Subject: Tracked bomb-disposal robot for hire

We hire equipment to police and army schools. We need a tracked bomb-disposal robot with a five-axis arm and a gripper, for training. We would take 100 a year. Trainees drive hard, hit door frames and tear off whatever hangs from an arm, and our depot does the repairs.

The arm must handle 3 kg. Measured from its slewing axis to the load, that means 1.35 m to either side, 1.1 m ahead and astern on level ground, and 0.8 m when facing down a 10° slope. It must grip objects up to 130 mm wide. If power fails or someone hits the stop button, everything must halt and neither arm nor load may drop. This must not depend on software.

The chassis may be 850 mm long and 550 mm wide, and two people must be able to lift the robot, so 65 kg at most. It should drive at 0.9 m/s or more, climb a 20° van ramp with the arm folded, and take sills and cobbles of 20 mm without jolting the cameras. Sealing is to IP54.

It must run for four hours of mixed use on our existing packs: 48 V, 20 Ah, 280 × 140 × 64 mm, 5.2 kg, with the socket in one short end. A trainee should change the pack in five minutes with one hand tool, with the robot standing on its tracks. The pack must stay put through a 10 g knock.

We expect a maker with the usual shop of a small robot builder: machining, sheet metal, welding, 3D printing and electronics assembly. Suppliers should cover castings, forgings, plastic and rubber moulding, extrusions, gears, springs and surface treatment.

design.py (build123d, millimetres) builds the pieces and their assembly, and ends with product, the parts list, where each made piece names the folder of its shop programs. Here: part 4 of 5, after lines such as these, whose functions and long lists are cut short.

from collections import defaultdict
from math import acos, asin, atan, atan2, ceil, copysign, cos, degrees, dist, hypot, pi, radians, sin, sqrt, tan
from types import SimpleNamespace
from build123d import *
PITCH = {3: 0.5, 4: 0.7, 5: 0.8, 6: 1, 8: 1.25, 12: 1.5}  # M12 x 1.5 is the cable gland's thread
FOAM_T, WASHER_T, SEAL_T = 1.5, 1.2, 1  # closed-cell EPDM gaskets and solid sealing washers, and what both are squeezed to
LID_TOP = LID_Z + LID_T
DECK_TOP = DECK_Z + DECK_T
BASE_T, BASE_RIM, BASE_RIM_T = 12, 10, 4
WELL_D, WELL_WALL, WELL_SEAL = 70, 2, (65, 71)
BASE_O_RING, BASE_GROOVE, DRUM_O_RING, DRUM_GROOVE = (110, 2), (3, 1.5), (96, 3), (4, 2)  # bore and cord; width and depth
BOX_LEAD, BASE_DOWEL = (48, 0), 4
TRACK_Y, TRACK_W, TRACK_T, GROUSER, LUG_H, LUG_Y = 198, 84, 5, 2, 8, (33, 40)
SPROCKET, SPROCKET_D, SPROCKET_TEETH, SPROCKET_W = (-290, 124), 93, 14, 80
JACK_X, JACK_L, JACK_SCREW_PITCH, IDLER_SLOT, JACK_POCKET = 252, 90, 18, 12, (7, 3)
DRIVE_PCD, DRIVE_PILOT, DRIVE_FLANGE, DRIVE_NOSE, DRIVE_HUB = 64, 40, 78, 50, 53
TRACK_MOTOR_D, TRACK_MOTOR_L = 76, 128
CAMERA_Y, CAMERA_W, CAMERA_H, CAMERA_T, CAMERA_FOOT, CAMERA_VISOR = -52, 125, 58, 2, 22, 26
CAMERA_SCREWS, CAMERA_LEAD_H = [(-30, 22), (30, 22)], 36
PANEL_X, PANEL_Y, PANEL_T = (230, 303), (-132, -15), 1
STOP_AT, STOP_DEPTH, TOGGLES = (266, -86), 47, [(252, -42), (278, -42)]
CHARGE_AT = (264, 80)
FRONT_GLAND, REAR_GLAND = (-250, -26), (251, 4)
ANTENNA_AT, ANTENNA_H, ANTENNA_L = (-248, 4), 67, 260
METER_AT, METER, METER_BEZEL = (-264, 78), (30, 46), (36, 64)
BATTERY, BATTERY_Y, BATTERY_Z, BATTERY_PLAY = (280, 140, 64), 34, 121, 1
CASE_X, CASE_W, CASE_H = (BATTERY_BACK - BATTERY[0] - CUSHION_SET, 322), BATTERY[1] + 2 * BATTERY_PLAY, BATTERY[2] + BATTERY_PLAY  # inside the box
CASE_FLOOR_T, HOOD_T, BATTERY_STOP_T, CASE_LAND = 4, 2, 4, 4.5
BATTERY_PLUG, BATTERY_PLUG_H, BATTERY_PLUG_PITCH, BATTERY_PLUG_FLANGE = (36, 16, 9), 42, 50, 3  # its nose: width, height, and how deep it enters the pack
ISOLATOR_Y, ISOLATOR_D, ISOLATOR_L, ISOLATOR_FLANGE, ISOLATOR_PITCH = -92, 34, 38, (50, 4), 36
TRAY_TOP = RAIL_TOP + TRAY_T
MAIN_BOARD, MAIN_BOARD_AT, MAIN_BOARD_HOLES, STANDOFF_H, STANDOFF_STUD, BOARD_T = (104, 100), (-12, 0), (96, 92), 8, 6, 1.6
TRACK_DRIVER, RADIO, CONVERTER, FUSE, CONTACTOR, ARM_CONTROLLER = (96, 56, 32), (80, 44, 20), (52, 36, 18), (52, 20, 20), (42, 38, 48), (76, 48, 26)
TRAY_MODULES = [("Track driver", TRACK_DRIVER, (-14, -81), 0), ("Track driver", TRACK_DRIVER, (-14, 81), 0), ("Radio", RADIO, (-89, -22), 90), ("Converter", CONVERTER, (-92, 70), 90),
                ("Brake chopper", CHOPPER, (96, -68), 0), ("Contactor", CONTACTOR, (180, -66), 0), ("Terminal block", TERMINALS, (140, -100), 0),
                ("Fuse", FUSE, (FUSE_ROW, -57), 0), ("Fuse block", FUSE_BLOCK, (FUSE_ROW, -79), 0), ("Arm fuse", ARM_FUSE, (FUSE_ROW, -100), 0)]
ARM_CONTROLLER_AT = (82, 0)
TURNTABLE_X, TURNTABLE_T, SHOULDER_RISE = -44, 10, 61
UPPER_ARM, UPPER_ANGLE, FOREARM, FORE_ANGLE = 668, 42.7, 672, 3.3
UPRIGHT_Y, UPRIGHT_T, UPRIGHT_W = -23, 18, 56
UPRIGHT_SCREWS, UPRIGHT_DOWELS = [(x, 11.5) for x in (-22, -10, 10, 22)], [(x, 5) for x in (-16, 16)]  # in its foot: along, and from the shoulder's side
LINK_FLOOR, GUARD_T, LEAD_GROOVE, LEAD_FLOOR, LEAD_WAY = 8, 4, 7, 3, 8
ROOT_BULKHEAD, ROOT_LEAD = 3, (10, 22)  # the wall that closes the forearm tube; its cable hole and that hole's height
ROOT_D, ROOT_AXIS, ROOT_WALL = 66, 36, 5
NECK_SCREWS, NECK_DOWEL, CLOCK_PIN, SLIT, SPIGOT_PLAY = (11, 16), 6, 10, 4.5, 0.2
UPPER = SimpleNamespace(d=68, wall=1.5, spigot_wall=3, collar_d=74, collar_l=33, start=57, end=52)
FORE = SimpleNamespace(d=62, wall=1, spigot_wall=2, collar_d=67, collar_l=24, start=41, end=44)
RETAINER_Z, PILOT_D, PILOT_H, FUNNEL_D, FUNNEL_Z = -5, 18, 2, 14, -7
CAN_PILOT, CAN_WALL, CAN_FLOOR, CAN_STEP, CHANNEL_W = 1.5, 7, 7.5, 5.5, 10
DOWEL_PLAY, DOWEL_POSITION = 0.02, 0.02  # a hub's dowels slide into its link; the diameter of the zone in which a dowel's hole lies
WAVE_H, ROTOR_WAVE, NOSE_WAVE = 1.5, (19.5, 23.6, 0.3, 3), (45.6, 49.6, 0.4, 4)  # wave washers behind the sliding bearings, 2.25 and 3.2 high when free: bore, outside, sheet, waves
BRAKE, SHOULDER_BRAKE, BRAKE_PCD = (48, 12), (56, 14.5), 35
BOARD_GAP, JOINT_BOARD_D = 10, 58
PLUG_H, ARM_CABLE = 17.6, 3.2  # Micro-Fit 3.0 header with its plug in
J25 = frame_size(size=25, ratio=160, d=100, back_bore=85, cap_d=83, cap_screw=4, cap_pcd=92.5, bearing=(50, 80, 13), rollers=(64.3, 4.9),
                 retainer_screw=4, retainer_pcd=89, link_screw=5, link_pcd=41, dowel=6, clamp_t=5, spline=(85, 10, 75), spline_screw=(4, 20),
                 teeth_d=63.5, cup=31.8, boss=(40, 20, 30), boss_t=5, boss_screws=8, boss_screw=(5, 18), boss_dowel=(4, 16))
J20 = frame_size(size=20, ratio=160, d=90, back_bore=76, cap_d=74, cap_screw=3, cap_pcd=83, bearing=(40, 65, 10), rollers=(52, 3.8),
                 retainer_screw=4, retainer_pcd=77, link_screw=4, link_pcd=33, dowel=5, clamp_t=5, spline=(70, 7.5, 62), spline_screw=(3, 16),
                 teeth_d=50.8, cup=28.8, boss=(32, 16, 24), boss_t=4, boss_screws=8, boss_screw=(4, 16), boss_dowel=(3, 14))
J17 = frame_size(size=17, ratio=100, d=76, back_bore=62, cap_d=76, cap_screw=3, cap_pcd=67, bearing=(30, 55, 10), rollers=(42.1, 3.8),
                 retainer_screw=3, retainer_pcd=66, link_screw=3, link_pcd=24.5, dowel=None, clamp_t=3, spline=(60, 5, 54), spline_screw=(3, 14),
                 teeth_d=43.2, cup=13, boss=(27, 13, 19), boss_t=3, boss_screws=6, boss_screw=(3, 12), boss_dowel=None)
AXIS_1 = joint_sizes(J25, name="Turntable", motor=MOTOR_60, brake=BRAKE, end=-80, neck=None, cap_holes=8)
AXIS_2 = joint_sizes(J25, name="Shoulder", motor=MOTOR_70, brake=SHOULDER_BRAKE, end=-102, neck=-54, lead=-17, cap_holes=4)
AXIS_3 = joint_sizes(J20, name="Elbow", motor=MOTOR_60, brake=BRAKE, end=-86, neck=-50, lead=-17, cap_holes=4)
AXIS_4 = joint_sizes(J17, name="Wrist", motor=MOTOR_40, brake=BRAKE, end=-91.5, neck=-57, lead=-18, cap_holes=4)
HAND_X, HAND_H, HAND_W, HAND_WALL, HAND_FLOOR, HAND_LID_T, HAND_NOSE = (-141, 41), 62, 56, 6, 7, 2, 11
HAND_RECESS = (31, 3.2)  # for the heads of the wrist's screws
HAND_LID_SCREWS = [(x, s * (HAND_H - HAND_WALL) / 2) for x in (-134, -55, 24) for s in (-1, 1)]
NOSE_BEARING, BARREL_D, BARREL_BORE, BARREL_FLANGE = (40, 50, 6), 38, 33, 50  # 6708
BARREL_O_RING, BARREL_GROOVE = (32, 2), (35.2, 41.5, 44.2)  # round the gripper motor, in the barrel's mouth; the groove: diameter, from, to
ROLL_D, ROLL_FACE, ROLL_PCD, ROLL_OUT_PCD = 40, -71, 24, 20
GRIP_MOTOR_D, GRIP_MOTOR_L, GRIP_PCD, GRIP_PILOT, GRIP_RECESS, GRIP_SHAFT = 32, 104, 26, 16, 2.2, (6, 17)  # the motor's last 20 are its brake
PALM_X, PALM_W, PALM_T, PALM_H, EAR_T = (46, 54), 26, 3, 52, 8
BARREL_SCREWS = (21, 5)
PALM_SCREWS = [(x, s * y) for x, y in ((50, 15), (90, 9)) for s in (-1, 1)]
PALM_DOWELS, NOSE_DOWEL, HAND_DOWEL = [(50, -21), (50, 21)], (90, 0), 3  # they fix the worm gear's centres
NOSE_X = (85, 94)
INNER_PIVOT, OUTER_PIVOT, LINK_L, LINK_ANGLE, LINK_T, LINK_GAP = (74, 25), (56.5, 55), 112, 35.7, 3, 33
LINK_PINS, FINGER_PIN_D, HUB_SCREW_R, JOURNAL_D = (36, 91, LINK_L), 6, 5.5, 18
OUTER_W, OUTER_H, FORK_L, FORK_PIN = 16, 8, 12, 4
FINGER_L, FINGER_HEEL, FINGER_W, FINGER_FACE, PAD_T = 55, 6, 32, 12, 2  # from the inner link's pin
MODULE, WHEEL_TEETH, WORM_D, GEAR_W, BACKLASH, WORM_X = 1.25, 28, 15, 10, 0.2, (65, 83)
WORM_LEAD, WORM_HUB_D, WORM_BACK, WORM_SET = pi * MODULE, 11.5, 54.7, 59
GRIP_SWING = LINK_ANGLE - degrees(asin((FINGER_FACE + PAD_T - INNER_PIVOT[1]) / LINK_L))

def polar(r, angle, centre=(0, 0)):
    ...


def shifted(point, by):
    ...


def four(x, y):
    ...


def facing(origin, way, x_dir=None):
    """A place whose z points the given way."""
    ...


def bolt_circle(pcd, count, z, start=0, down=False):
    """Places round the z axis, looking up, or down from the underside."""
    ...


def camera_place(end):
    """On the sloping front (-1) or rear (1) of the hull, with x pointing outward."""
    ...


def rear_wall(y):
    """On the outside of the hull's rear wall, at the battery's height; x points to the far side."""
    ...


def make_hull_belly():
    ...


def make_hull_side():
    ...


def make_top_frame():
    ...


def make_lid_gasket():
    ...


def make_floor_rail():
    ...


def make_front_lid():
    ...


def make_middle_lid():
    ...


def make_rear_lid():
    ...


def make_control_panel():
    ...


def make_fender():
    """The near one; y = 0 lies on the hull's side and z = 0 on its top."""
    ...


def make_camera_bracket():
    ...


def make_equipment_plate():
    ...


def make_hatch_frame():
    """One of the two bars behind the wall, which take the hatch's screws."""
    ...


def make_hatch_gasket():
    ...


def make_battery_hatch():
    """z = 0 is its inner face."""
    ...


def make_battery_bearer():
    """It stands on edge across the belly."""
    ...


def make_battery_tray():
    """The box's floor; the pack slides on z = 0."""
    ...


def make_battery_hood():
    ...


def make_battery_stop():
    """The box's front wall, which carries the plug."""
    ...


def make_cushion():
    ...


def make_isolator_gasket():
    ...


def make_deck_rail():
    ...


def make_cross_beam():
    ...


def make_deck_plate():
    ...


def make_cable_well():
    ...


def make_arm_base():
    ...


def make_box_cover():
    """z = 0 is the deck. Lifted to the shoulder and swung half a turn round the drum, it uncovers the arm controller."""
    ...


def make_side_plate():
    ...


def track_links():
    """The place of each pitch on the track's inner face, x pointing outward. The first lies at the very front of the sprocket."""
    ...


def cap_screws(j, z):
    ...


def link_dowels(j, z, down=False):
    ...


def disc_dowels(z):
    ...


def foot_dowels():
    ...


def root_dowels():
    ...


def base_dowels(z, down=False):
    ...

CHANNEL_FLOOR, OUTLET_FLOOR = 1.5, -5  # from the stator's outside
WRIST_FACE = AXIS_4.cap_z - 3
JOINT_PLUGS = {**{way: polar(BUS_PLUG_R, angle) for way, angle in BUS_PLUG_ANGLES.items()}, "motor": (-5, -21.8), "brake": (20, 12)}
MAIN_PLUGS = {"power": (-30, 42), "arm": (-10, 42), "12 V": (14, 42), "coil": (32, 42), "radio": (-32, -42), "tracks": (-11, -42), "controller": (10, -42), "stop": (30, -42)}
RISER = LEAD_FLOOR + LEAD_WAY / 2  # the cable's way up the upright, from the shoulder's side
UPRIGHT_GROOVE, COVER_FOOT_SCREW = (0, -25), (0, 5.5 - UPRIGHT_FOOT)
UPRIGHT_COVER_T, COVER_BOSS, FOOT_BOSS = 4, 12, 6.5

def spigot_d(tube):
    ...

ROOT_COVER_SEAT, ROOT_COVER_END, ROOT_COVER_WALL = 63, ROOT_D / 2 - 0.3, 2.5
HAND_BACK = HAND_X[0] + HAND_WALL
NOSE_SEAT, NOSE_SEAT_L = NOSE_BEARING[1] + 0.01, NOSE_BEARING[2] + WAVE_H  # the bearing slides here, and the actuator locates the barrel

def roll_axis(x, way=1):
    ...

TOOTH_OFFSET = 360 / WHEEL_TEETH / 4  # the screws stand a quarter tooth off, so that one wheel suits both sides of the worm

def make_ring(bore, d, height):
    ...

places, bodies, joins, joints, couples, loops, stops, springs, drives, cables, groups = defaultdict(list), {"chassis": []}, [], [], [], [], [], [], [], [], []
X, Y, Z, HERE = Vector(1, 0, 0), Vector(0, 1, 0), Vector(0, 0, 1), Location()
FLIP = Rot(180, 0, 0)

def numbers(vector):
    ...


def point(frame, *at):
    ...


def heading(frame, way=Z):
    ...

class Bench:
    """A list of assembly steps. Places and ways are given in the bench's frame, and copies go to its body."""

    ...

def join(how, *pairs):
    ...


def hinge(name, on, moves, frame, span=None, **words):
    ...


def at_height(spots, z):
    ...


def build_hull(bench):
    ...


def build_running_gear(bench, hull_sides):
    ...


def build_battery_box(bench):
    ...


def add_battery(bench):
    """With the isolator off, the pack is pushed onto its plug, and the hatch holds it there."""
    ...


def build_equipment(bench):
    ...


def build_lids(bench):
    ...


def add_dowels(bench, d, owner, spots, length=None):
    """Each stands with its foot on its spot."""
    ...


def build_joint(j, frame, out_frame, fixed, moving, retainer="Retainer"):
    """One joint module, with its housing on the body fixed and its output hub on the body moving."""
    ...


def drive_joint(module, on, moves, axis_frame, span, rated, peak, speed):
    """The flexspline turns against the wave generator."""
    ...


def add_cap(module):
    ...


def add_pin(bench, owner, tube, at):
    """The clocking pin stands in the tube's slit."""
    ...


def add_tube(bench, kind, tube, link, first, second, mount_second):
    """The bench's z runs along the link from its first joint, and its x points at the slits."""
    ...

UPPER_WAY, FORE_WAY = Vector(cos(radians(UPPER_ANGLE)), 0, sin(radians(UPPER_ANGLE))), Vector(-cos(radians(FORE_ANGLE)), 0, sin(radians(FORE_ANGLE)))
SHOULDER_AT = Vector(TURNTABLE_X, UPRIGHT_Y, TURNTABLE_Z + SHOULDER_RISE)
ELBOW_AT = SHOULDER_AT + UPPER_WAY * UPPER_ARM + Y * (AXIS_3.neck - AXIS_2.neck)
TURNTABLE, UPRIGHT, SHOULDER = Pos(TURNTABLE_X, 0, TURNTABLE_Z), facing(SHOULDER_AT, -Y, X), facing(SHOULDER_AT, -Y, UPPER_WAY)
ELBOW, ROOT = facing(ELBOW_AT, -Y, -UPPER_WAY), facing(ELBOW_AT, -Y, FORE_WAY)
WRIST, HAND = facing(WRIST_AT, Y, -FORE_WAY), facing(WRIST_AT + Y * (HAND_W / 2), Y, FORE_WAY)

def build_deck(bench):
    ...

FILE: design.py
def build_arm(bench):
    shoulder = build_joint(AXIS_2, SHOULDER, UPRIGHT, "upper arm", "turret")
    elbow = build_joint(AXIS_3, ELBOW, ROOT * Rot(0, 0, 30), "upper arm", "forearm")
    wrist = build_joint(AXIS_4, WRIST, HAND * Pos(0, 0, -HAND_W / 2), "forearm", "hand")
    # The level arm with 3 kg asks 106, 48 and 6.0 N m, and speeding up in 0.4 s another 14, 4.4 and 0.2.
    # The motors turn at 800 rpm at most, where the reducers pass on 70 per cent, and bear their mean torque.
    drive_joint(shoulder, "turret", "upper arm", SHOULDER, [-32, 149], 135, 176, 20)  # 1.25 N m x 160 x 0.7 = 140; the peak is the driver's current limit
    drive_joint(elbow, "upper arm", "forearm", ELBOW * FLIP, [-35, 224], 56, 90, 25)  # 0.5 N m x 160 x 0.7; the peak likewise
    drive_joint(wrist, "forearm", "hand", WRIST, [-120, 120], 7, 19, 30)  # 0.1 N m (0.28 peak) x 100 x 0.7
    add_cap(shoulder)
    add_cap(elbow)
    wrist.bench.put("Wrist cap", HERE, -Z)
    wrist.bench.screws("ISO10642", AXIS_4.cap_screw, 35, cap_screws(AXIS_4, WRIST_FACE), black=True)
    for module, tube, reach in ((shoulder, UPPER, UPPER.start), (elbow, UPPER, UPPER.end), (wrist, FORE, FORE.end)):
        add_pin(module.bench, module.neck, tube, facing((reach + CLOCK_PIN, 0, module.j.neck - spigot_d(tube) / 2), -Z))

    bracket = Bench(TURNTABLE, "turret")
    disc = bracket.put("Turntable disc")
    add_dowels(bracket, J25.dowel, disc, disc_dowels(TURNTABLE_T - J25.dowel))  # they take the slewing torque
    bracket.on(UPRIGHT).put("Shoulder upright", HERE, Y)
    bracket.screws("ISO4762", 5, 16, [Pos(x, UPRIGHT_Y - y, 5.3) * FLIP for x, y in UPRIGHT_SCREWS], black=True)
    turret = bench.on(TURNTABLE, "turret")
    turret.mount("shoulder bracket", bracket)
    turret.screws("ISO4762", J25.link_screw, 12, bolt_circle(J25.link_pcd, 6, TURNTABLE_T - 5.3), black=True)
    upright = bench.on(UPRIGHT, "turret")
    upright.mount("shoulder", shoulder.bench, -Z)
    upright.put("Cable guard 25", Pos(0, 0, LINK_FLOOR) * Rot(0, 0, -60))
    upright.screws("ISO4762", J25.link_screw, 20, bolt_circle(J25.link_pcd, 6, LINK_FLOOR + GUARD_T), black=True)
    upright.put("Upright gasket", Pos(0, 0, UPRIGHT_T))
    upright.put("Upright cover")
    upright.screws("ISO7380", 3, 8, [Pos(*COVER_FOOT_SCREW, UPRIGHT_T + UPRIGHT_COVER_T)], black=True)
    upright.screws("ISO7380", 4, 12, [Pos(0, 0, UPRIGHT_T + UPRIGHT_COVER_T - 2)])

    upper = bench.on(facing(SHOULDER_AT - Y * AXIS_2.neck, UPPER_WAY, Y), "upper arm")
    add_tube(upper, "Upper arm", UPPER, UPPER_ARM, shoulder.neck, elbow.neck, lambda: upper.mount("elbow", elbow.bench))
    root = bench.on(ROOT, "forearm")
    root_copy = root.put("Forearm root")
    root.put("Cable guard 20", Pos(0, 0, LINK_FLOOR) * Rot(0, 0, 30))
    root.screws("ISO4762", J20.link_screw, 18, bolt_circle(J20.link_pcd, 6, LINK_FLOOR + GUARD_T, 30), black=True)
    add_pin(root, root_copy, FORE, Pos(FORE.start + CLOCK_PIN, 0, ROOT_AXIS + spigot_d(FORE) / 2))
    root.put("Elbow gasket", Pos(0, 0, ROOT_AXIS))
    root.put("Elbow cover")
    root.screws("ISO4762", 4, 55, [Pos(0, 0, ROOT_COVER_SEAT)])
    fore = bench.on(facing(ELBOW_AT - Y * ROOT_AXIS, FORE_WAY, -Y), "forearm")
    add_tube(fore, "Forearm", FORE, FOREARM, root_copy, wrist.neck, lambda: fore.mount("wrist", wrist.bench))
    return shoulder, elbow, wrist


def build_finger(grip, name, s, worm):
    """s = 1 is the upper finger. Its worm wheel already lies between the palm plates."""
    mirror_turn, reach = (FLIP if s < 0 else HERE), polar(LINK_L, LINK_ANGLE)
    pivot, outer_pivot = Pos(INNER_PIVOT[0], s * INNER_PIVOT[1]) * Rot(0, 0, s * LINK_ANGLE), mirror_turn * Pos(*OUTER_PIVOT) * Rot(0, 0, LINK_ANGLE)
    knuckle = mirror_turn * Pos(*shifted(INNER_PIVOT, reach))
    crank, bar, tip = f"{name} crank", f"{name} bar", f"{name} finger"
    links, finger = grip.on(HAND * pivot, crank), Bench(HAND * knuckle, tip)
    join("glue", (finger.put("Finger"), finger.put("Finger pad", facing(((FINGER_L - FINGER_HEEL) / 2, -FINGER_FACE, 0), -Y, X), -Y)))
    outer = finger.on(HAND * outer_pivot, bar)
    link = outer.put("Outer link", HERE, -X)
    join("press", (outer.put("Fork pin", Pos(LINK_L, 0, -OUTER_W / 2)), link))
    grip.on(HAND * outer_pivot).mount(tip, finger, X)
    join("press", (grip.on(HAND * outer_pivot, bar).put("Fork pin", Pos(0, 0, -OUTER_W / 2)), link))
    links.put_all("Finger pin", [Pos(x, 0) for x in LINK_PINS])
    for face in (HERE, FLIP):
        plate = links.on(links.frame * face)
        plate.put("Inner link", Pos(0, 0, LINK_GAP / 2))
        plate.screws("ISO10642", 3, 8, bolt_circle(2 * HUB_SCREW_R, 3, LINK_GAP / 2 + LINK_T), black=True)
        plate.screws("ISO7380", 3, 8, [Pos(x, 0, LINK_GAP / 2 + LINK_T) for x in LINK_PINS[:2]], black=True)
        plate.screws("ISO7380", 3, 8, [Pos(LINK_L, 0, LINK_GAP / 2 + LINK_T)])
    hinge(crank, "palm", crank, HAND * pivot)
    hinge(tip, crank, tip, HAND * pivot * Pos(LINK_L, 0))
    hinge(bar, "palm", bar, HAND * Pos(OUTER_PIVOT[0], s * OUTER_PIVOT[1]))
    loops.append({"between": [bar, tip], "at": point(HAND * outer_pivot, LINK_L, 0, 0), "axis": heading(HAND)})
    couples.append({"follows": crank, "drive": "grip", "ratio": -s / WHEEL_TEETH, "between": [f"Worm wheel-{1 + (s < 0)}", worm]})


def build_hand(bench):
    axis, face = HAND * roll_axis(0), PALM_W / 2
    hand = bench.on(HAND, "hand")
    hand.put("Hand housing")
    hand.screws("ISO4762", J17.link_screw, 10, bolt_circle(J17.link_pcd, 6, HAND_FLOOR - HAND_W / 2 - HAND_RECESS[1]))
    along = hand.on(axis)
    actuator = along.step([along.copy("Roll actuator"), along.copy("Roll actuator output", body="palm")], path=[heading(HAND, X * 12), heading(HAND, Z * 60)])
    along.screws("ISO4762", 3, 12, bolt_circle(ROLL_PCD, 4, HAND_X[0], 45, down=True), black=True)
    along.put("Nose wave washer", Pos(0, 0, HAND_X[1] - NOSE_SEAT_L))
    rolling = Bench(axis, "palm")
    barrel = rolling.put("Roll barrel")
    inner, _ = rolling.bearing("Nose bearing", Pos(0, 0, HAND_X[1] - NOSE_BEARING[2]), -Z, "palm", "hand", travel=130)
    rolling.put("Barrel O-ring", Pos(0, 0, sum(BARREL_GROOVE[1:]) / 2), in_place="opened")  # folded into its groove
    join("press", (inner, barrel))
    along.mount("barrel", rolling, travel=130)
    along.on(body="palm").screws("ISO4762", 3, 10, bolt_circle(ROLL_OUT_PCD, 4, ROLL_FACE + 4, 45))

    unit = Bench(HAND, "palm")
    palm = unit.put("Palm")
    for turn in (HERE, FLIP):
        add_dowels(unit.on(HAND * turn), HAND_DOWEL, palm, at_height(PALM_DOWELS, face - HAND_DOWEL))
    motor = unit.on(axis).step([unit.on(axis).copy("Gripper motor"), unit.on(axis).copy("Gripper motor shaft", Rot(0, 0, WORM_PHASE), "worm")], -Z)
    unit.on(axis).screws("ISO4762", 3, 10, bolt_circle(GRIP_PCD, 4, PALM_X[1] - 3.2, 45))
    spindle = unit.on(axis * Rot(0, 0, WORM_PHASE), "worm")
    unit.on(axis).put("Worm shim", Pos(0, 0, PALM_X[1]))
    worm = spindle.put("Worm")
    join("glue", (worm, motor[1]))  # retaining compound, as well as the set screw on the flat
    spindle.put("Set screw", facing((GRIP_SHAFT[0] / 2 - 0.5 + 3, 0, WORM_SET), X), X)
    grip = bench.on(HAND, "palm")
    grip.mount("palm", unit, X, travel=110)
    grip.on(axis).screws("ISO4762", 3, 8, at_height(four(*BARREL_SCREWS), PALM_X[1] - 3.2))
    for name, s in (("upper", 1), ("lower", -1)):
        wheel = Bench(HAND * Pos(INNER_PIVOT[0], s * INNER_PIVOT[1]) * Rot(0, 0, s * LINK_ANGLE + TOOTH_OFFSET), f"{name} crank")
        wheel.put("Worm wheel shaft")
        wheel.put("Worm wheel key", Pos(JOURNAL_D / 2 - 3, 0), X)
        wheel.put("Worm wheel")
        wheel.put("Worm wheel spacer", Pos(0, 0, GEAR_W / 2))
        grip.mount(f"{name} worm wheel", wheel, path=[heading(HAND, Y * 3.5 * s), heading(HAND, Z * 40)])
    nose = Bench(HAND, "palm")
    block = nose.put("Nose block")
    join("press", (nose.put("Thrust bush", roll_axis(NOSE_X[0]), -X), block))
    for turn in (HERE, FLIP):
        add_dowels(nose.on(HAND * turn), HAND_DOWEL, block, [Pos(*NOSE_DOWEL, face - HAND_DOWEL)])
    grip.mount("nose", nose, X)
    for side, turn in (("far", HERE), ("near", FLIP)):
        cheek, bushed = grip.on(HAND * turn), Bench(HAND * turn * Pos(0, 0, face), "palm")
        plate = bushed.put("Palm plate")
        join("press", *[(bush, plate) for bush in bushed.put_all("Worm wheel bush", [Pos(INNER_PIVOT[0], s * INNER_PIVOT[1]) for s in (-1, 1)], -Z)])
        cheek.mount(f"{side} palm plate", bushed)
        cheek.screws("ISO7380", 3, 8, at_height(PALM_SCREWS, face + PALM_T))
    build_finger(grip, "upper", 1, worm)
    build_finger(grip, "lower", -1, worm)
    hand.put("Hand lid", Pos(0, 0, HAND_W / 2 - HAND_LID_T))
    hand.screws("ISO7380", 3, 8, at_height(HAND_LID_SCREWS, HAND_W / 2), black=True)
    hinge("wrist roll", "hand", "palm", axis, [-180, 180])
    hinge("grip", "palm", "worm", axis, [0, GRIP_TURNS])
    drives.append({"joint": "wrist roll", "by": actuator, "rated": 5, "peak": 11, "speed": 60, "brake": True})
    drives.append({"joint": "grip", "by": motor, "rated": 1.5, "peak": 2, "speed": 780, "brake": True})  # 60 to 75 N at each pad; the brake holds them even if the worm doesn't lock


# The worm is turned so that its groove meets the upper wheel's lowest tooth
TOOTH_LEAN = (LINK_ANGLE + TOOTH_OFFSET - 270) % (360 / WHEEL_TEETH)
WORM_PHASE = -360 * (INNER_PIVOT[0] + WORM_LEAD * TOOTH_LEAN * WHEEL_TEETH / 360 - WORM_X[0]) / WORM_LEAD % 360
GRIP_TURNS = int(GRIP_SWING * WHEEL_TEETH)


# ================================================================ Wiring
# Supply rails
#   48 V battery: 13S pack, 20 Ah, 50 A from its own protection -> blind-mating plug -> 40 A fuse -> isolator -> contactor, and fuse block.
#   Fuse block: 5 A for the converter, the precharge and the battery meter, which so reads the pack itself, and 5 A for the charge socket.
#   48 V drives: contactor -> terminal block -> brake chopper, two track drivers (10 A, 22 A peak each), and 7.5 A fuse -> main board -> arm (5 A at full load).
#     The chopper needs no other supply. From 57 V it takes 21 A, all that both tracks return at their peak, and 150 W for as long as a descent lasts.
#     Precharge: a relay on the main board charges this rail through 15 ohms (3.6 A, 0.15 s). The main board measures pack and rail,
#     and closes the contactor only when they are within 2 V, so onto 20 A at most; if that takes over 0.5 s, it opens the relay again, whose two poles lie in series.
#   48 V enable, 1.3 A: drive rail -> 2 A fuse -> the stop button's second contact -> both poles of the enable relay -> track drivers and arm cable.
#     It is the only supply of every brake coil and every gate driver.
#   12 V: converter, 5 A, not switched by the contactor -> main board, radio, cameras, arm controller.
# Loads and signals
#   Track motors, their Hall sensors and brakes: one track driver each, by one hybrid cable; the drivers take CAN and enable from the main board.
#   CAN, 500 kbit/s from a crystal on every board: 120 ohms on the main board and in the roll actuator; no stub is longer than a metre.
#   Turntable, shoulder, elbow and wrist: each joint board drives its motor (4.1 A, 8 A peak at most) and brake, and reads both encoder rings.
#     Arm cable: 2 x 0.75 mm2, 0.25 mm2 for enable and a CAN pair, from board to board through the cable tubes, where its loose PTFE strands twist with the joint.
#     Its contacts are threaded through before their plug goes on. The strands are drawn as one round cable
#   Roll actuator and gripper motor, each with its brake: drivers and encoders built in; the arm cable ends on the actuator, whose slip ring feeds the gripper motor.
#   Stop button's first contact and drive switch: in series with the coils of contactor, enable relay and precharge relay; the main board's watchdog output also drops the first two.
#     So a stop takes the enable line away without firmware: all bridges turn off and all brakes close, whatever the motors return. The second switch wakes the converter.
#   Cameras and antenna: the radio, which passes the operator's commands to the main board.
#   The leads to deck and rear lid lie in loops, so that each can be lifted clear and then unplugged.

def wire(d, finish, *corners):
    """A cable through (body, frame, x, y, z) corners, each bent to three diameters where there is room."""
    spots, through = [(frame * Pos(*at)).position for _, frame, *at in corners], []
    ways = [(b - a).normalized() for a, b in zip(spots, spots[1:])]
    runs = [(b - a).length for a, b in zip(spots, spots[1:])]
    wants = [0, *[3.1 * d * tan(radians(a.get_angle(b)) / 2) for a, b in zip(ways, ways[1:])], 0]
    shares = [1, *[min(1, run / (a + b + 0.1)) for run, a, b in zip(runs, wants, wants[1:])], 1]
    for k, (body, *_) in enumerate(corners):
        reach = wants[k] * min(shares[k:k + 2])
        ends = [(spots[k] - ways[max(k - 1, 0)] * reach, ways[max(k - 1, 0)]), (spots[k] + ways[min(k, len(ways) - 1)] * reach, ways[min(k, len(ways) - 1)])]
        for spot, way in ends:
            if not through or (spot - Vector(through[-1][1])).length > 1:
                through.append([body, numbers(spot), numbers(way)])
    cables.append({"d": d, "finish": finish, "through": through})


def joint_plug(j, name, rise=0):
    """Where a cable leaves its plug on a joint's board, or so far above it."""
    x, y = JOINT_PLUGS[name]
    return x, -y, j.plug_z - (8 if name == "brake" else PLUG_H) - rise


ARM_BEND = 3.2 * ARM_CABLE


def through_hub(m):
    """From the plug on a joint's board, in an arch into its cable tube, and along to the output hub."""
    crown = joint_plug(m.j, "hub", ARM_BEND)
    return [*[(m.fixed, m.frame, *at) for at in (joint_plug(m.j, "hub"), crown, (0, 0, crown[2]))], (m.moving, m.frame, 0, 0, FUNNEL_Z - 8)]


def through_neck(m):
    """From the plug on a joint's board, through the board's notch, along the motor can's channel and out through the neck."""
    j, crown = m.j, joint_plug(m.j, "neck", ARM_BEND)
    lane, outlet = max(j.motor.d / 2 + CHANNEL_FLOOR + ARM_CABLE / 2 + 0.1, 26.5), j.neck + j.lead + 3
    inner = max(lane - 0.7, 26.5)
    channel = [(inner, 0, j.can_z), (lane, 0, j.can_z + 5)] if inner < lane else []
    way = (joint_plug(j, "neck"), crown, (inner, 0, crown[2]), *channel, (lane, 0, outlet), (j.d / 2 + 60, 0, outlet))
    return [(m.fixed, m.frame, *at) for at in way]


def wire_arm(turntable, shoulder, elbow, wrist):
    jacket, low, riser = "black rubber", LEAD_FLOOR + ARM_CABLE / 2 + 0.2, UPRIGHT_Y - RISER
    wire(ARM_CABLE, jacket, *through_hub(turntable), *[("turret", TURNTABLE, 0, *at) for at in ((0, low), (riser - 1.5, low), (riser + 1.2, 30), (riser + 1.2, SHOULDER_RISE))], *through_hub(shoulder)[::-1])
    wire(ARM_CABLE, jacket, *through_neck(shoulder), *through_neck(elbow)[::-1])
    wire(ARM_CABLE, jacket, *through_hub(elbow), *[("forearm", ROOT, *at) for at in ((0, 0, 4), (15, 0, 7), (24, 0, ROOT_LEAD[1]), (60, 0, ROOT_LEAD[1]))], *through_neck(wrist)[::-1])
    wire(ARM_CABLE, jacket, *through_hub(wrist), *[("hand", HAND, *at) for at in ((0, 0, -23.8), (0, 14, -22.8), (-1, 22, -13), (-22, 22.5, -11), (-92, 20.3, -7.6))])
    slack = [("palm", HAND, ROLL_FACE + 8.6 + 0.4 * k, *polar(12, 50 * k)) for k in range(6)]  # lets the gripper motor be drawn out and unplugged
    wire(2.2, jacket, ("palm", HAND, ROLL_FACE + 2, 0, 0), ("palm", HAND, ROLL_FACE + 7, 4, -5), *slack, ("palm", HAND, PALM_X[0] - GRIP_MOTOR_L, *polar(11, 305)))
    for m in (turntable, shoulder, elbow, wrist):
        j, winding, rim = m.j, m.j.motor.d / 2 - 3.5, m.j.brake[0] / 2
        edge, crown, loop = max(winding, rim + 2.5), joint_plug(j, "motor", 8), joint_plug(j, "brake", 4)
        phases = ((winding, 3.4, j.can_z + CAN_FLOOR + 0.5), (edge, 3.4, j.can_z + 2), (edge, 3.4, crown[2]), crown, joint_plug(j, "motor"))
        coil = ((rim, -3, j.board_z + BOARD_GAP + 6), (rim + 2.5, -3.4, j.board_z + BOARD_GAP + 1), (rim + 2.5, -3.4, loop[2]), loop, joint_plug(j, "brake"))
        wire(2.5, "red plastic", *[(m.fixed, m.frame, *at) for at in phases])
        wire(1.2, "blue plastic", *[(m.fixed, m.frame, *at) for at in coil])


def wire_hull():
    def lead(d, finish, *corners):
        wire(d, finish, *[("chassis", HERE, *at) for at in corners])

    def arch_over(d, finish, a, b, z):
        lead(d, finish, a, (*a[:2], z), (*b[:2], z), b)

    def round_the_box(d, finish, a, b, z, x=20):
        """From beside the battery to ahead of it."""
        lead(d, finish, a, (*a[:2], z), (x, a[1], z), (*b[:2], z), b)

    tops = defaultdict(list)
    for name, size, at, turn in TRAY_MODULES:
        tops[name].append([(*polar(f * (size[0] / 2 - 9), turn, at), TRAY_TOP + size[2]) for f in (-1, 0, 1)])
    (fuse,), (fuses,), (arm_fuse,), (contactor,), (block,), (chopper,), (converter,), (radio,) = (
        tops[name] for name in ("Fuse", "Fuse block", "Arm fuse", "Contactor", "Terminal block", "Brake chopper", "Converter", "Radio"))
    plug = {name: (*shifted(at, MAIN_BOARD_AT), TRAY_TOP + STANDOFF_H + BOARD_T + 4) for name, at in MAIN_PLUGS.items()}
    red, black, grey = "red rubber", "black rubber", "grey plastic"
    back, level, over_box = CASE_X[0] - BATTERY_STOP_T - 16, BATTERY_Z + BATTERY_PLUG_H, BATTERY_Z + CASE_H + HOOD_T + 3
    for finish, across, x, outlet in ((red, -7, 12, fuse[0]), (black, 7, 4, block[0])):
        lead(5, finish, (back, BATTERY_Y + across, level), (x, BATTERY_Y + across, level), (x, outlet[1], level), (*outlet[:2], level), outlet)
    pole_in, pole_out = (point(rear_wall(ISOLATOR_Y), *at, SEAL_T - ISOLATOR_L) for at in ((7, -9), (-7, 5)))
    lead(5, red, fuse[2], (*fuse[2][:2], pole_in[2]), (fuse[2][0], *pole_in[1:]), pole_in)
    lead(5, red, pole_out, (225, *pole_out[1:]), (*contactor[2][:2], pole_out[2]), contactor[2])
    arch_over(5, red, contactor[0], block[2], 156)
    arch_over(5, red, block[2], arm_fuse[0], 140)
    arch_over(4, red, block[2], chopper[2], 144)
    arch_over(4, black, block[0], chopper[0], 140)
    arch_over(4, red, contactor[2], fuses[1], 152)
    for pole, (finish, outlet, z) in enumerate(((red, arm_fuse[2], 148), (black, block[1], 151), (red, fuses[0], 168))):
        x, *rest = plug["power"]
        round_the_box(2.5, finish, outlet, (x + 3 * (pole - 1), *rest), z)
    round_the_box(2.5, red, fuses[0], converter[0], 171)
    round_the_box(2.5, black, block[1], converter[1], 154)
    round_the_box(2.5, black, contactor[1], plug["coil"], 157, -20)
    arch_over(3, black, converter[2], plug["12 V"], 136)
    arch_over(3, grey, radio[2], plug["radio"], 134)
    for driver, s in zip(tops["Track driver"], (-1, 1)):
        round_the_box(6, black, block[1], driver[2], 162 - 16 * s, 60 if s < 0 else 15)
        arch_over(3.5, grey, plug["tracks"], driver[1], 138)
        motor = (SPROCKET[0] + TRACK_MOTOR_D / 2, s * 58, SPROCKET[1])
        lead(7, black, driver[0], (*driver[0][:2], 152), (-170, driver[0][1], 152), (-215, *motor[1:]), motor)
    inlet = point(TURNTABLE, *joint_plug(AXIS_1, "neck"))
    lead(ARM_CABLE, black, plug["arm"], (*plug["arm"][:2], 178), (-170, 50, 178), (-170, inlet[1], 178), (*inlet[:2], 178), inlet)
    lead(4, grey, plug["controller"], (*plug["controller"][:2], over_box + 2), (5, 0, over_box + 2), (*BOX_LEAD, over_box + 2), (*BOX_LEAD, 289), (*ARM_CONTROLLER_AT, 289),
         (*ARM_CONTROLLER_AT, DECK_TOP + BASE_T + ARM_CONTROLLER[2]))
    stop, (drive, wake) = (*STOP_AT, LID_TOP + PANEL_T + SEAL_T + 8 - STOP_DEPTH), [(*at, LID_TOP - 24) for at in TOGGLES]
    for x, lane in ((stop[0] - 5, -120), (stop[0] + 5, -125)):
        lead(3, black, plug["stop"], (*plug["stop"][:2], stop[2]), (100, lane, stop[2]), (x, lane, stop[2]), (x, stop[1] - 13, stop[2]))
    lead(3, black, (stop[0] - 5, stop[1] + 13, stop[2]), (stop[0] - 5, -60, stop[2]), (drive[0], drive[1] - 5.5, drive[2] + 4))
    lead(3, black, (stop[0] + 5, stop[1] + 13, stop[2]), (stop[0] + 5, -54, stop[2]), (100, -54, stop[2]), (*plug["stop"][:2], stop[2]), plug["stop"])
    lead(3, black, (drive[0] - 5.5, drive[1], drive[2] + 4), (110, -70, drive[2] + 4), (*plug["stop"][:2], drive[2] + 4), plug["stop"])
    lead(3, black, wake, (wake[0], wake[1] - 3, 174), (20, -48, 174), (*converter[1][:2], 174), converter[1])
    for finish, across, outlet in ((red, 2, fuses[2]), (black, -2, block[1])):
        pin = shifted(CHARGE_AT, (0, across))
        lead(2.5, finish, (*pin, LID_TOP - 15), (*pin, over_box), (170 - across, 60, over_box), (170 - across, outlet[1], over_box), (outlet[0] - 30, outlet[1], 150), (*outlet[:2], 130), outlet)
    for finish, across, outlet in ((red, -2, fuses[0]), (black, 2, block[1])):
        meter = shifted(METER_AT, (0, across))
        lead(1.6, finish, (*meter, LID_TOP - 17), (*meter, 188), (-150, outlet[1], 188), (*outlet[:2], 188), outlet)
    lead(3, black, (*ANTENNA_AT, LID_TOP - 13), (*ANTENNA_AT, 184), (-150, -70, 184), (*radio[0][:2], 184), radio[0])
    for end, gland, top, loop in ((-1, FRONT_GLAND, 270, [(-150, -60)]), (1, REAR_GLAND, 250, [(130, -60), (-60, -60)])):
        stand, inside = camera_place(end), [(*at, over_box + 2) for at in (gland, *loop, radio[1][:2])]
        wire(4, black, ("chassis", stand, -8, 0, CAMERA_LEAD_H), ("chassis", stand, -22, 0, CAMERA_LEAD_H), *[("chassis", HERE, *at) for at in ((*gland, top), *inside, radio[1])])


def build_robot():
    bench = Bench()
    wheels = build_running_gear(bench, build_hull(bench))
    build_equipment(bench)
    build_battery_box(bench)
    build_lids(bench)
    turntable = build_deck(bench)
    modules = build_arm(bench)
    build_hand(bench)
    bench.put("Antenna", Pos(*ANTENNA_AT, LID_TOP + SEAL_T + 5))
    add_battery(bench)
    wire_arm(turntable, *modules)
    wire_hull()
    return groups + bench.steps, wheels


def placed(piece, shape):
    return [at * shape for at in places[piece]]


# ================================================================ Parts list

SHEET, BAR_ALLOY, HARD_ALLOY = "aluminium 5052-H32", "aluminium 6061-T6", "aluminium 7075-T6"
STEEL, STAINLESS, TURNING_STAINLESS = "structural steel S355", "stainless steel 304", "stainless steel 303"
PAINT, ANODISED, DYED = "#1c222b paint", "#242b35 anodised aluminium", "#242b35 plastic"
TRACK_MOTOR = "brushless planetary gear motor 48 V 400 W, 15 to 1, 17 N m, keyed hollow output, brake, Hall sensors"
MOTORS = {70: "frameless torque motor 70 x 18, bore 40, 1.25 N m, 48 V, wound for 1200 rpm and 4.1 A",
          60: "frameless torque motor 60 x 10, bore 33, 0.5 N m, 48 V, wound for 2000 rpm and 2.8 A",
          40: "frameless torque motor 40 x 8, bore 17, 0.1 N m, 48 V"}
REDUCERS = {25: "strain wave reducer, high-torque cup component set 25, 160 to 1, 87 N m at 2000 rpm, 140 N m mean, 229 N m peak, rigid hub bore 15, boss reamed for dowels",
            20: "strain wave reducer, high-torque cup component set 20, 160 to 1, 52 N m at 2000 rpm, 64 N m mean, 120 N m peak, rigid hub bore 15, boss reamed for dowels",
            17: "strain wave reducer, short cup component set 17, 100 to 1, 16 N m, rigid hub bore 15"}
BRAKES = {BRAKE: "thin spring-applied brake 0.6 N m, 48 V 6 W, bore 15 with a flat, 48 x 12", SHOULDER_BRAKE: "thin spring-applied brake 1.3 N m, 48 V 7 W, bore 15 with a flat, 56 x 14.5"}
ROLL_ACTUATOR = "servo actuator 40 x 64 with strain wave 11, 100 to 1, 5 N m, 48 V 30 W, spring brake, encoder, CAN driver with terminator and safe-torque-off input, and six-way slip ring"
GRIP_MOTOR = "brushless planetary gear motor 32 mm, 48 V 30 W, 130 rpm, 1.5 N m, sealed face and shaft, spring brake 4 W that holds 1.5 N m at the output, encoder, CAN driver with a safe-torque-off input that also feeds the brake"
STOP_BUTTON = "emergency stop button 22 mm, 40 mm head, twist release, 2 NC"
MAGNET_RING = "magnetic encoder ring 28 x 16 x 1.5, two nonius tracks of 32 and 31 pole pairs on a steel back"
WORM_WHEEL = "throated worm wheel, module 1.25, 28 teeth, for a right-hand worm of 15 with one start, 10 wide, bore 18 with keyway, aluminium bronze"


def made(folder, material, finish):
    return {"folder": folder, "material": material, "finish": finish}


def bought(name, material, finish, grams, threads=None):
    return {"bought": name, "material": material, "finish": finish, "grams": grams, **({"threads": threads} if threads else {})}


def tapped(m, spots, depth, pitch=None):
    return [{"male": False, "d": m, "pitch": pitch or PITCH[m], "from": point(at, 0, 0, 0), "to": point(at, 0, 0, -depth)} for at in spots]


def stud(m, pitch, length, undercut=0):
    return [{"male": True, "d": m, "pitch": pitch, "from": [0, 0, -undercut], "to": [0, 0, -length]}]


def o_ring(bore, cord):
    return {"bought": f"ORING {bore}x{cord}", "material": "rubber NBR"}


def wave_washer(bearing, size, newtons, grams):
    bore, d, t, _ = size
    return {**bought(f"wave spring washer for bearing {bearing}, {d} x {bore} x {t}, {newtons} N", "spring steel", "bright steel", grams), "flexible": True}


def crossed_roller(j):
    return "crossed roller bearing {} x {} x {}, split outer ring, sealed".format(*j.bearing)


PIECES = {
    "Hull belly": made("hull_belly", SHEET, PAINT),
    "Hull side": made("hull_side", SHEET, PAINT),
    "Top frame": made("top_frame", SHEET, PAINT),
    "Floor rail": made("floor_rail", SHEET, PAINT),
    "Front lid": made("front_lid", SHEET, PAINT),
    "Middle lid": made("middle_lid", SHEET, PAINT),
    "Rear lid": made("rear_lid", SHEET, PAINT),
    "Fender": made("fender", SHEET, PAINT),
    "Camera bracket": made("camera_bracket", SHEET, PAINT),
    "Deck plate": made("deck_plate", SHEET, PAINT),
    "Lid gasket": made("lid_gasket", "foam", "black rubber"),
    "Well gasket": made("well_gasket", "foam", "black rubber"),
    "Control panel": made("control_panel", STAINLESS, "stainless steel"),
    "Equipment plate": made("equipment_plate", SHEET, "aluminium"),
    "Battery bearer": made("battery_bearer", SHEET, PAINT),
    "Battery tray": made("battery_tray", STEEL, PAINT),
    "Battery hood": made("battery_hood", STEEL, PAINT),
    "Hatch frame": made("hatch_frame", SHEET, PAINT),
    "Battery hatch": made("battery_hatch", STEEL, PAINT),
    "Battery stop": made("battery_stop", STEEL, PAINT),
    "Hatch gasket": made("hatch_gasket", "foam", "black rubber"),
    "Long battery pad": made("long_battery_pad", "foam", "black rubber"),
    "Isolator gasket": made("isolator_gasket", "foam", "black rubber"),
    "Deck rail": made("deck_rail", BAR_ALLOY, ANODISED),
    "Cross beam": made("cross_beam", BAR_ALLOY, ANODISED),
    "Cable well": made("cable_well", BAR_ALLOY, ANODISED),
    "Arm base": made("arm_base", BAR_ALLOY, ANODISED),
    "Box cover": made("box_cover", "PA12", DYED),
    "Side plate": made("side_plate", STEEL, PAINT),
    "Swing arm plate": made("swing_arm_plate", STEEL, PAINT),
    "Swing arm spring": made("swing_arm_spring", "spring steel", "blackened steel"),
    "Rear arm plate": made("rear_arm_plate", STEEL, PAINT),
    "Rear arm spring": made("rear_arm_spring", "spring steel", "blackened steel"),
    "Pivot bush": made("pivot_bush", "phosphor bronze", "bronze"),
    "Pivot sleeve": made("pivot_sleeve", TURNING_STAINLESS, "stainless steel"),
    "Plate spacer": made("plate_spacer", TURNING_STAINLESS, "stainless steel"),
    "Stop sleeve": made("stop_sleeve", TURNING_STAINLESS, "stainless steel"),
    "Arm spacer": made("arm_spacer", TURNING_STAINLESS, "stainless steel"),

    "Spring stud": made("spring_stud", TURNING_STAINLESS, "stainless steel"),
    "Wheel spacer": made("wheel_spacer", BAR_ALLOY, ANODISED),
    "Swing arm bump ring": made("swing_arm_bump_ring", "rubber NR", "black rubber"),
    "Rear arm bump ring": made("rear_arm_bump_ring", "rubber NR", "black rubber"),
    "Idler spacer": made("idler_spacer", TURNING_STAINLESS, "stainless steel"),
    "Idler sleeve": made("idler_sleeve", TURNING_STAINLESS, "stainless steel"),
    "Suspension post": made("suspension_post", BAR_ALLOY, ANODISED),
    "Hub washer": made("hub_washer", TURNING_STAINLESS, "stainless steel"),
    "Wheel axle": made("wheel_axle", TURNING_STAINLESS, "stainless steel"),
    "Idler axle": made("idler_axle", TURNING_STAINLESS, "stainless steel"),
    "Road wheel": made("road_wheel", BAR_ALLOY, ANODISED),
    "Road wheel tyre": made("road_wheel_tyre", "rubber NR", "black rubber"),
    "Idler wheel": made("idler_wheel", BAR_ALLOY, ANODISED),
    "Idler wheel tyre": made("idler_wheel_tyre", "rubber NR", "black rubber"),
    "Jack block": made("jack_block", BAR_ALLOY, ANODISED),
    "Sprocket": made("sprocket", BAR_ALLOY, ANODISED),
    "Drive housing": made("drive_housing", BAR_ALLOY, ANODISED),
    "Drive shaft": made("drive_shaft", "steel C45", "blackened steel"),
    "Turntable drum": made("turntable_drum", BAR_ALLOY, ANODISED),
    "Turntable bearing plate": made("turntable_bearing_plate", HARD_ALLOY, "aluminium"),
    "Turntable rotor shaft": made("turntable_rotor_shaft", HARD_ALLOY, "aluminium"),
    "Turntable cable tube": made("turntable_cable_tube", STAINLESS, "stainless steel"),
    "Shoulder drum": made("shoulder_drum", BAR_ALLOY, ANODISED),
    "Shoulder bearing plate": made("shoulder_bearing_plate", HARD_ALLOY, "aluminium"),
    "Shoulder rotor shaft": made("shoulder_rotor_shaft", HARD_ALLOY, "aluminium"),
    "Shoulder cable tube": made("shoulder_cable_tube", STAINLESS, "stainless steel"),
    "Elbow drum": made("elbow_drum", BAR_ALLOY, ANODISED),
    "Elbow bearing plate": made("elbow_bearing_plate", HARD_ALLOY, "aluminium"),
    "Elbow rotor shaft": made("elbow_rotor_shaft", HARD_ALLOY, "aluminium"),
    "Elbow cable tube": made("elbow_cable_tube", STAINLESS, "stainless steel"),
    "Wrist drum": made("wrist_drum", BAR_ALLOY, ANODISED),
    "Wrist bearing plate": made("wrist_bearing_plate", HARD_ALLOY, "aluminium"),
    "Wrist rotor shaft": made("wrist_rotor_shaft", HARD_ALLOY, "aluminium"),
    "Wrist cable tube": made("wrist_cable_tube", STAINLESS, "stainless steel"),
    "Output hub 25": made("output_hub_25", HARD_ALLOY, "aluminium"),
    "Retainer 25": made("retainer_25", BAR_ALLOY, ANODISED),
    "Clamp ring 25": made("clamp_ring_25", HARD_ALLOY, "aluminium"),
    "Output hub 20": made("output_hub_20", HARD_ALLOY, "aluminium"),
    "Retainer 20": made("retainer_20", BAR_ALLOY, ANODISED),
    "Clamp ring 20": made("clamp_ring_20", HARD_ALLOY, "aluminium"),
    "Output hub 17": made("output_hub_17", HARD_ALLOY, "aluminium"),
    "Retainer 17": made("retainer_17", BAR_ALLOY, ANODISED),
    "Clamp ring 17": made("clamp_ring_17", HARD_ALLOY, "aluminium"),
    "Motor can 70": made("motor_can_70", BAR_ALLOY, "aluminium"),
    "Motor can 60": made("motor_can_60", BAR_ALLOY, "aluminium"),
    "Motor can 40": made("motor_can_40", BAR_ALLOY, "aluminium"),
    "Shoulder cap": made("shoulder_cap", BAR_ALLOY, ANODISED),
    "Elbow cap": made("elbow_cap", BAR_ALLOY, ANODISED),
    "Bright retainer 25": made("retainer_25", BAR_ALLOY, "aluminium"),
    "Cable guard 25": made("cable_guard_25", STAINLESS, "stainless steel"),
    "Cable guard 20": made("cable_guard_20", STAINLESS, "stainless steel"),
    "Joint board": made("joint_board", "FR4", "green"),
    "Main board": made("main_board", "FR4", "green"),
    "Wrist cap": made("wrist_cap", BAR_ALLOY, ANODISED),
    "Turntable disc": made("turntable_disc", BAR_ALLOY, ANODISED),
    "Shoulder upright": made("shoulder_upright", BAR_ALLOY, ANODISED),
    "Shoulder neck": made("shoulder_neck", BAR_ALLOY, ANODISED),
    "Elbow neck": made("elbow_neck", BAR_ALLOY, ANODISED),
    "Wrist neck": made("wrist_neck", BAR_ALLOY, ANODISED),
    "Upper arm tube": made("upper_arm_tube", BAR_ALLOY, ANODISED),
    "Forearm tube": made("forearm_tube", BAR_ALLOY, ANODISED),
    "Upper arm collar": made("upper_arm_collar", BAR_ALLOY, ANODISED),
    "Forearm collar": made("forearm_collar", BAR_ALLOY, ANODISED),
    "Forearm root": made("forearm_root", BAR_ALLOY, ANODISED),
    "Hand housing": made("hand_housing", BAR_ALLOY, ANODISED),
    "Hand lid": made("hand_lid", BAR_ALLOY, ANODISED),
    "Roll barrel": made("roll_barrel", BAR_ALLOY, ANODISED),
    "Palm": made("palm", BAR_ALLOY, ANODISED),
    "Palm plate": made("palm_plate", BAR_ALLOY, ANODISED),
    "Nose block": made("nose_block", BAR_ALLOY, ANODISED),
    "Inner link": made("inner_link", BAR_ALLOY, ANODISED),
    "Outer link": made("outer_link", BAR_ALLOY, ANODISED),
    "Finger": made("finger", BAR_ALLOY, ANODISED),
    "Upright cover": made("upright_cover", "PA12", DYED),
    "Elbow cover": made("elbow_cover", "PA12", DYED),
    "Worm": made("worm", "alloy steel 42CrMo4", "steel"),
    "Worm wheel shaft": made("worm_wheel_shaft", HARD_ALLOY, ANODISED),
    "Worm wheel spacer": made("worm_wheel_spacer", BAR_ALLOY, ANODISED),
    "Motor encoder hub": made("motor_encoder_hub", BAR_ALLOY, "aluminium"),
    "Output encoder hub": made("output_encoder_hub", BAR_ALLOY, "aluminium"),
    "Encoder bridge": made("encoder_bridge", BAR_ALLOY, "aluminium"),
    "Bearing keeper": made("bearing_keeper", STAINLESS, "stainless steel"),
    "Upright gasket": made("upright_gasket", "foam", "black rubber"),
    "Elbow gasket": made("elbow_gasket", "foam", "black rubber"),
    "Finger pin": made("finger_pin", TURNING_STAINLESS, "stainless steel"),
    "Finger pad": made("finger_pad", "rubber NR", "black rubber"),
    "Track": bought(f"corded rubber track belt {TRACK_W} wide, {len(track_links())} pitches, two rows of lugs", "rubber", "black rubber", 950),
    "Track motor": bought(TRACK_MOTOR, "steel", "dark grey paint", 2600, tapped(6, bolt_circle(DRIVE_PCD, 4, 0, 45), 14)),
    "Track motor output": bought(TRACK_MOTOR, "steel", "steel", 100),
    "Wheel bearing inner ring": {"bought": "BEARING 6001"},
    "Wheel bearing outer ring": {"bought": "BEARING 6001"},
    "Drive bearing inner ring": {"bought": "BEARING 6004"},
    "Drive bearing outer ring": {"bought": "BEARING 6004"},
    "Rotor bearing inner ring": {"bought": "BEARING 6802"},
    "Rotor bearing outer ring": {"bought": "BEARING 6802"},
    "Encoder bearing inner ring": {"bought": "BEARING 6801"},
    "Encoder bearing outer ring": {"bought": "BEARING 6801"},
    "Rotor wave washer": wave_washer(6802, ROTOR_WAVE, 35, 0.3),
    "Nose wave washer": wave_washer(6708, NOSE_WAVE, 50, 0.9),
    "Nose bearing inner ring": bought("sealed ball bearing 6708, 40 x 50 x 6", "bearing steel", "steel", 8),
    "Nose bearing outer ring": bought("sealed ball bearing 6708, 40 x 50 x 6", "bearing steel", "steel", 15),
    "Shaft seal": bought("rotary shaft seal 25 x 42 x 7, type A, nbr", "rubber NBR", "black rubber", 9),
    "Circlip": bought("shaft circlip DIN 471 20 x 1.2, groove 19 x 1.3", "spring steel", "blackened steel", 1.3),
    "Drive key": bought("parallel key DIN 6885 A 5 x 5 x 22", "steel C45", "steel", 4),
    "Jack screw": bought(f"socket cap screw M6 x {JACK_L}, threaded up to the head", "stainless steel 304", "stainless steel", 20, stud(6, 1, JACK_L)),
    "Cable bush": bought("flared nylon cable bush for a 14 hole, 9 long", "PA6", "white plastic", 0.6),
    "Camera pad": made("camera_pad", "foam", "black rubber"),
    "Meter gasket": made("meter_gasket", "foam", "black rubber"),
    "Sealing washer M12": bought("flat EPDM washer 12 x 16 x 1.2", "rubber EPDM", "black rubber", 0.2),
    "Sealing washer M16": bought("flat EPDM washer 16 x 24 x 1.2", "rubber EPDM", "black rubber", 0.2),
    "Sealing washer M22": bought("flat EPDM washer 22 x 29 x 1.2", "rubber EPDM", "black rubber", 0.2),
    "Jack lock nut": {"bought": "ISO4032 M6", "finish": "blackened steel"},
    "Washer M6": {"bought": "ISO7089 M6", "finish": "stainless steel"},
    "Circular spline 25": bought(REDUCERS[25], "alloy steel", "steel", 210),
    "Flexspline 25": bought(REDUCERS[25], "alloy steel", "steel", 84),
    "Wave generator 25": bought(REDUCERS[25], "alloy steel", "steel", 126),
    "Output bearing 25 inner ring": bought(crossed_roller(J25), "bearing steel", "steel", 113),
    "Output bearing 25 outer ring": bought(crossed_roller(J25), "bearing steel", "steel", 157),
    "Hub O-ring 25": o_ring(J25.bearing[0] + 6, 1.5),
    "Circular spline 20": bought(REDUCERS[20], "alloy steel", "steel", 130),
    "Flexspline 20": bought(REDUCERS[20], "alloy steel", "steel", 56),
    "Wave generator 20": bought(REDUCERS[20], "alloy steel", "steel", 84),
    "Output bearing 20 inner ring": bought(crossed_roller(J20), "bearing steel", "steel", 67),
    "Output bearing 20 outer ring": bought(crossed_roller(J20), "bearing steel", "steel", 93),
    "Hub O-ring 20": o_ring(J20.bearing[0] + 6, 1.5),
    "Circular spline 17": bought(REDUCERS[17], "alloy steel", "steel", 50),
    "Flexspline 17": bought(REDUCERS[17], "alloy steel", "steel", 18),
    "Wave generator 17": bought(REDUCERS[17], "alloy steel", "steel", 32),
    "Output bearing 17 inner ring": bought(crossed_roller(J17), "bearing steel", "steel", 49),
    "Output bearing 17 outer ring": bought(crossed_roller(J17), "bearing steel", "steel", 71),
    "Hub O-ring 17": o_ring(J17.bearing[0] + 6, 1.5),
    "Stator 70": bought(MOTORS[70], "laminated silicon steel", "steel", 161),
    "Windings 70": bought(MOTORS[70], "copper, potted", "copper", 110),
    "Rotor 70": bought(MOTORS[70], "steel ring with neodymium magnets", "nickel", 113),
    "Stator 60": bought(MOTORS[60], "laminated silicon steel", "steel", 68),
    "Windings 60": bought(MOTORS[60], "copper, potted", "copper", 70),
    "Rotor 60": bought(MOTORS[60], "steel ring with neodymium magnets", "nickel", 54),
    "Stator 40": bought(MOTORS[40], "laminated silicon steel", "steel", 30),
    "Windings 40": bought(MOTORS[40], "copper, potted", "copper", 30),
    "Rotor 40": bought(MOTORS[40], "steel ring with neodymium magnets", "nickel", 22),
    "Brake": bought(BRAKES[BRAKE], "steel", "zinc steel", 110),
    "Brake disc": bought(BRAKES[BRAKE], "steel", "steel", 14),
    "Shoulder brake": bought(BRAKES[SHOULDER_BRAKE], "steel", "zinc steel", 200),
    "Shoulder brake disc": bought(BRAKES[SHOULDER_BRAKE], "steel", "steel", 16),
    "Base O-ring": o_ring(*BASE_O_RING),
    "Drum O-ring": o_ring(*DRUM_O_RING),
    "Barrel O-ring": o_ring(*BARREL_O_RING),
    "Dowel 6x12": {"bought": "ISO2338 6x12"},
    "Dowel 5x10": {"bought": "ISO2338 5x10"},
    "Dowel 4x16": {"bought": "ISO2338 4x16"},
    "Dowel 4x8": {"bought": "ISO2338 4x8"},
    "Dowel 3x14": {"bought": "ISO2338 3x14"},
    "Dowel 3x6": {"bought": "ISO2338 3x6"},
    "Lid shim": bought("shim ring 6 x 12 x 1, steel, DIN 988", "steel strip, cold rolled", "steel", 0.7),
    "Edge shim": bought("shim ring 4 x 8 x 1, steel, DIN 988", "steel strip, cold rolled", "steel", 0.3),
    "Worm shim": bought("shim ring 6 x 12 x 0.5, steel, DIN 988", "steel strip, cold rolled", "steel", 0.3),
    "Motor encoder ring": bought(MAGNET_RING, "ferrite on steel", "dark grey plastic", 3),
    "Output encoder ring": bought(MAGNET_RING, "ferrite on steel", "dark grey plastic", 3),
    "Board spacer": bought("spacer sleeve 6 x 3.2 x 10, aluminium", "aluminium", "aluminium", 0.6),
    "Bus plug": bought("Micro-Fit 3.0 upright header with its plug, 6 poles, 8.5 A", "PA6", "black plastic", 2.8),
    "Motor plug": bought("Micro-Fit 3.0 upright header with its plug, 3 poles, 8.5 A", "PA6", "black plastic", 1.6),
    "Worm wheel": bought(WORM_WHEEL, "aluminium bronze", "bronze", 56),
    "Worm wheel key": bought("parallel key DIN 6885 A 5 x 5 x 10", "steel C45", "steel", 1.8),
    "Worm wheel bush": bought("flanged plain bush 18 x 20 x 4, flange 26, filled polymer", "PA6", "dark grey plastic", 0.7),
    "Clocking pin": bought("slotted spring pin ISO 8752 3 x 6, heavy duty", "spring steel", "blackened steel", 0.2),
    "Fork pin": bought("hinge pin 4 x 16, one end knurled over 3.5", "stainless steel 303", "stainless steel", 1.6),
    "Set screw": {"bought": "ISO4026 M3x3"},
    "Thrust bush": bought("flanged plain bush 6 x 8 x 8, flange 12, sintered bronze", "sintered bronze", "bronze", 2),
    "Roll actuator": bought(ROLL_ACTUATOR, "aluminium", "dark grey paint", 225, tapped(3, bolt_circle(ROLL_PCD, 4, HAND_BACK, 45, down=True), 8)),
    "Roll actuator output": bought(ROLL_ACTUATOR, "steel", "steel", 45, tapped(3, bolt_circle(ROLL_OUT_PCD, 4, ROLL_FACE, 45), 8)),
    "Gripper motor": bought(GRIP_MOTOR, "steel", "steel", 350, tapped(3, bolt_circle(GRIP_PCD, 4, PALM_X[0], 45), 7)),
    "Gripper motor shaft": bought(GRIP_MOTOR, "steel", "steel", 7),
    "Battery": bought("lithium-ion battery pack 48 V 20 Ah, slide-in case, with BMS protection and thermistor, blind-mating socket", "lithium cells", "blue plastic", 5200),
    "Battery plug": bought("floating blind-mating battery plug, 2 poles, 60 A", "PA6", "black plastic", 30),
    "Isolator": bought("sealed battery isolator switch 60 V 75 A, flange 50 x 50", "PA6", "black plastic", 90),
    "Brake chopper": bought("brake chopper for a 48 V bus, on at 57 V, with resistor 2.7 ohms, 150 W on a plate and 1200 W for a second", "aluminium", "aluminium", 220),
    "Track driver": bought("brushless motor driver 48 V 25 A, CAN, with a 48 V safe-torque-off input that also feeds its brake output", "aluminium", "dark grey paint", 280),
    "Radio": bought("video and data radio module 12 V 8 W", "aluminium", "aluminium", 120),
    "Converter": bought("dc-dc converter 48 V to 12 V 5 A, with enable input", "aluminium", "aluminium", 90),
    "Fuse": bought("fuse holder with bolt-down fuse 58 V 40 A", "PA6", "black plastic", 45),
    "Fuse block": bought("two-way blade fuse holder with fuses 58 V 5 A", "PA6", "black plastic", 30),
    "Arm fuse": bought("blade fuse holder with fuse 58 V 7.5 A", "PA6", "black plastic", 16),
    "Terminal block": bought("two-pole distribution terminal block 60 A", "PA6", "grey plastic", 60),
    "Contactor": bought("dc contactor 50 A, coil 12 V 3 W", "PA6", "black plastic", 130),
    "Arm controller": bought("motion controller module 12 V 4 W, CAN", "aluminium", "aluminium", 110),
    "Standoff": bought("male-female hexagon standoff M3 x 8 + 6, 5.5 across flats, brass", "brass", "brass", 1.78, stud(3, 0.5, STANDOFF_STUD, 0.75) + tapped(3, [Pos(0, 0, STANDOFF_H)], 6)),
    "Camera": bought("camera with two LED lamps, 12 V 6 W, IP67", "aluminium", "black paint", 190, tapped(4, [facing((CAMERA_T, y, z), -X) for y, z in CAMERA_SCREWS], 8)),
    "Antenna": bought("flat dipole antenna on a post, M12 stud", "ASA", "black plastic", 95, stud(12, 1.5, 9)),
    "Antenna socket": bought("bulkhead antenna socket, M16 bush, M12 inside", "brass", "blackened steel", 24, stud(16, 1, 14) + tapped(12, [Pos(0, 0, 5)], 11, 1.5)),
    "Battery meter": bought("panel battery meter for a 48 V lithium pack, 13 cells, with sleep mode, 30 x 46", "ABS", "black plastic", 25),
    "Stop button": bought(STOP_BUTTON, "PA6", "chrome", 14, stud(22, 1.5, 13)),
    "Stop button contacts": bought(STOP_BUTTON, "PA6", "grey plastic", 28),
    "Stop button head": bought(STOP_BUTTON, "PA6", "#e8404a plastic", 14),
    "Toggle switch": bought("sealed toggle switch 60 V 3 A, M12 bush", "brass", "blackened steel", 18, stud(12, 1.5, 10)),
    "Charge socket": bought("sealed charge socket, M16 bush, flange 24, 2 pins, 5 A, with cap", "zinc", "black rubber", 16, stud(16, 1, 10)),
    "Cable gland": bought("cable gland M12 x 1.5, for 3 to 6.5", "PA6", "black plastic", 4, stud(12, 1.5, 8)),
    "Long cable gland": bought("cable gland M12 x 1.5, for 3 to 6.5, long thread", "PA6", "black plastic", 5, stud(12, 1.5, 16)),
    "Panel nut M12": bought("panel nut M12 x 1.5", "brass", "nickel", 3, tapped(12, [Pos(0, 0, 4)], 4, 1.5)),
    "Panel nut M16": bought("panel nut M16 x 1", "brass", "nickel", 4, tapped(16, [Pos(0, 0, 4)], 4, 1)),
    "Stop button nut": bought(STOP_BUTTON, "PA6", "grey plastic", 4, tapped(22, [Pos(0, 0, -2)], 6, 1.5)),
}

def close_holes(d, spots):
    return [{"at": point(at, 0, 0, -1), "d": d, "size": "H7", "position": DOWEL_POSITION} for at in spots]


# Pairs of dowels that carry torque have little play or none, so their holes are reamed on the mill and held close in both pieces
DOWEL_HOLES = {
    "Arm base": close_holes(BASE_DOWEL, [Pos(TURNTABLE_X, 0) * at for at in base_dowels(BASE_T)]),
    "Turntable drum": close_holes(BASE_DOWEL, base_dowels(AXIS_1.end, down=True)),
    "Output hub 25": close_holes(J25.dowel, link_dowels(J25, 0)),
    "Turntable disc": close_holes(J25.dowel + DOWEL_PLAY, link_dowels(J25, 0, down=True)) + close_holes(J25.dowel, disc_dowels(TURNTABLE_T)),
    "Shoulder upright": close_holes(J25.dowel + DOWEL_PLAY, link_dowels(J25, 0, down=True)) + close_holes(J25.dowel, foot_dowels()),
    "Output hub 20": close_holes(J20.dowel, link_dowels(J20, 0)),
    "Forearm root": close_holes(J20.dowel + DOWEL_PLAY, root_dowels()) + close_holes(PILOT_D, [Pos(0, 0, LINK_FLOOR)]),
}

if __name__ == "__main__":
    order, wheels = build_robot()
    assembly = Compound(children=[
        *placed("Hull belly", make_hull_belly()),  # Hull belly
        *placed("Hull side", make_hull_side()),  # Hull side
        *placed("Top frame", make_top_frame()),  # Top frame
        *placed("Floor rail", make_floor_rail()),  # Floor rail
        *placed("Front lid", make_front_lid()),  # Front lid
        *placed("Middle lid", make_middle_lid()),  # Middle lid
        *placed("Rear lid", make_rear_lid()),  # Rear lid
        *placed("Fender", make_fender()),  # Fender
        *placed("Camera bracket", make_camera_bracket()),  # Camera bracket
        *placed("Deck plate", make_deck_plate()),  # Deck plate
        *placed("Lid gasket", make_lid_gasket()),  # Lid gasket
        *placed("Well gasket", make_ring(*WELL_SEAL, FOAM_T)),  # Well gasket
        *placed("Control panel", make_control_panel()),  # Control panel
        *placed("Equipment plate", make_equipment_plate()),  # Equipment plate
        *placed("Battery bearer", make_battery_bearer()),  # Battery bearer
        *placed("Battery tray", make_battery_tray()),  # Battery tray
        *placed("Battery hood", make_battery_hood()),  # Battery hood
        *placed("Hatch frame", make_hatch_frame()),  # Hatch frame
        *placed("Battery hatch", make_battery_hatch()),  # Battery hatch
        *placed("Battery stop", make_battery_stop()),  # Battery stop
        *placed("Hatch gasket", make_hatch_gasket()),  # Hatch gasket
        *placed("Long battery pad", make_cushion()),  # Long battery pad
        *placed("Isolator gasket", make_isolator_gasket()),  # Isolator gasket
        *placed("Deck rail", make_deck_rail()),  # Deck rail
        *placed("Cross beam", make_cross_beam()),  # Cross beam
        *placed("Cable well", make_cable_well()),  # Cable well
        *placed("Arm base", make_arm_base()),  # Arm base
        *placed("Box cover", make_box_cover()),  # Box cover
        *placed("Side plate", make_side_plate()),  # Side plate
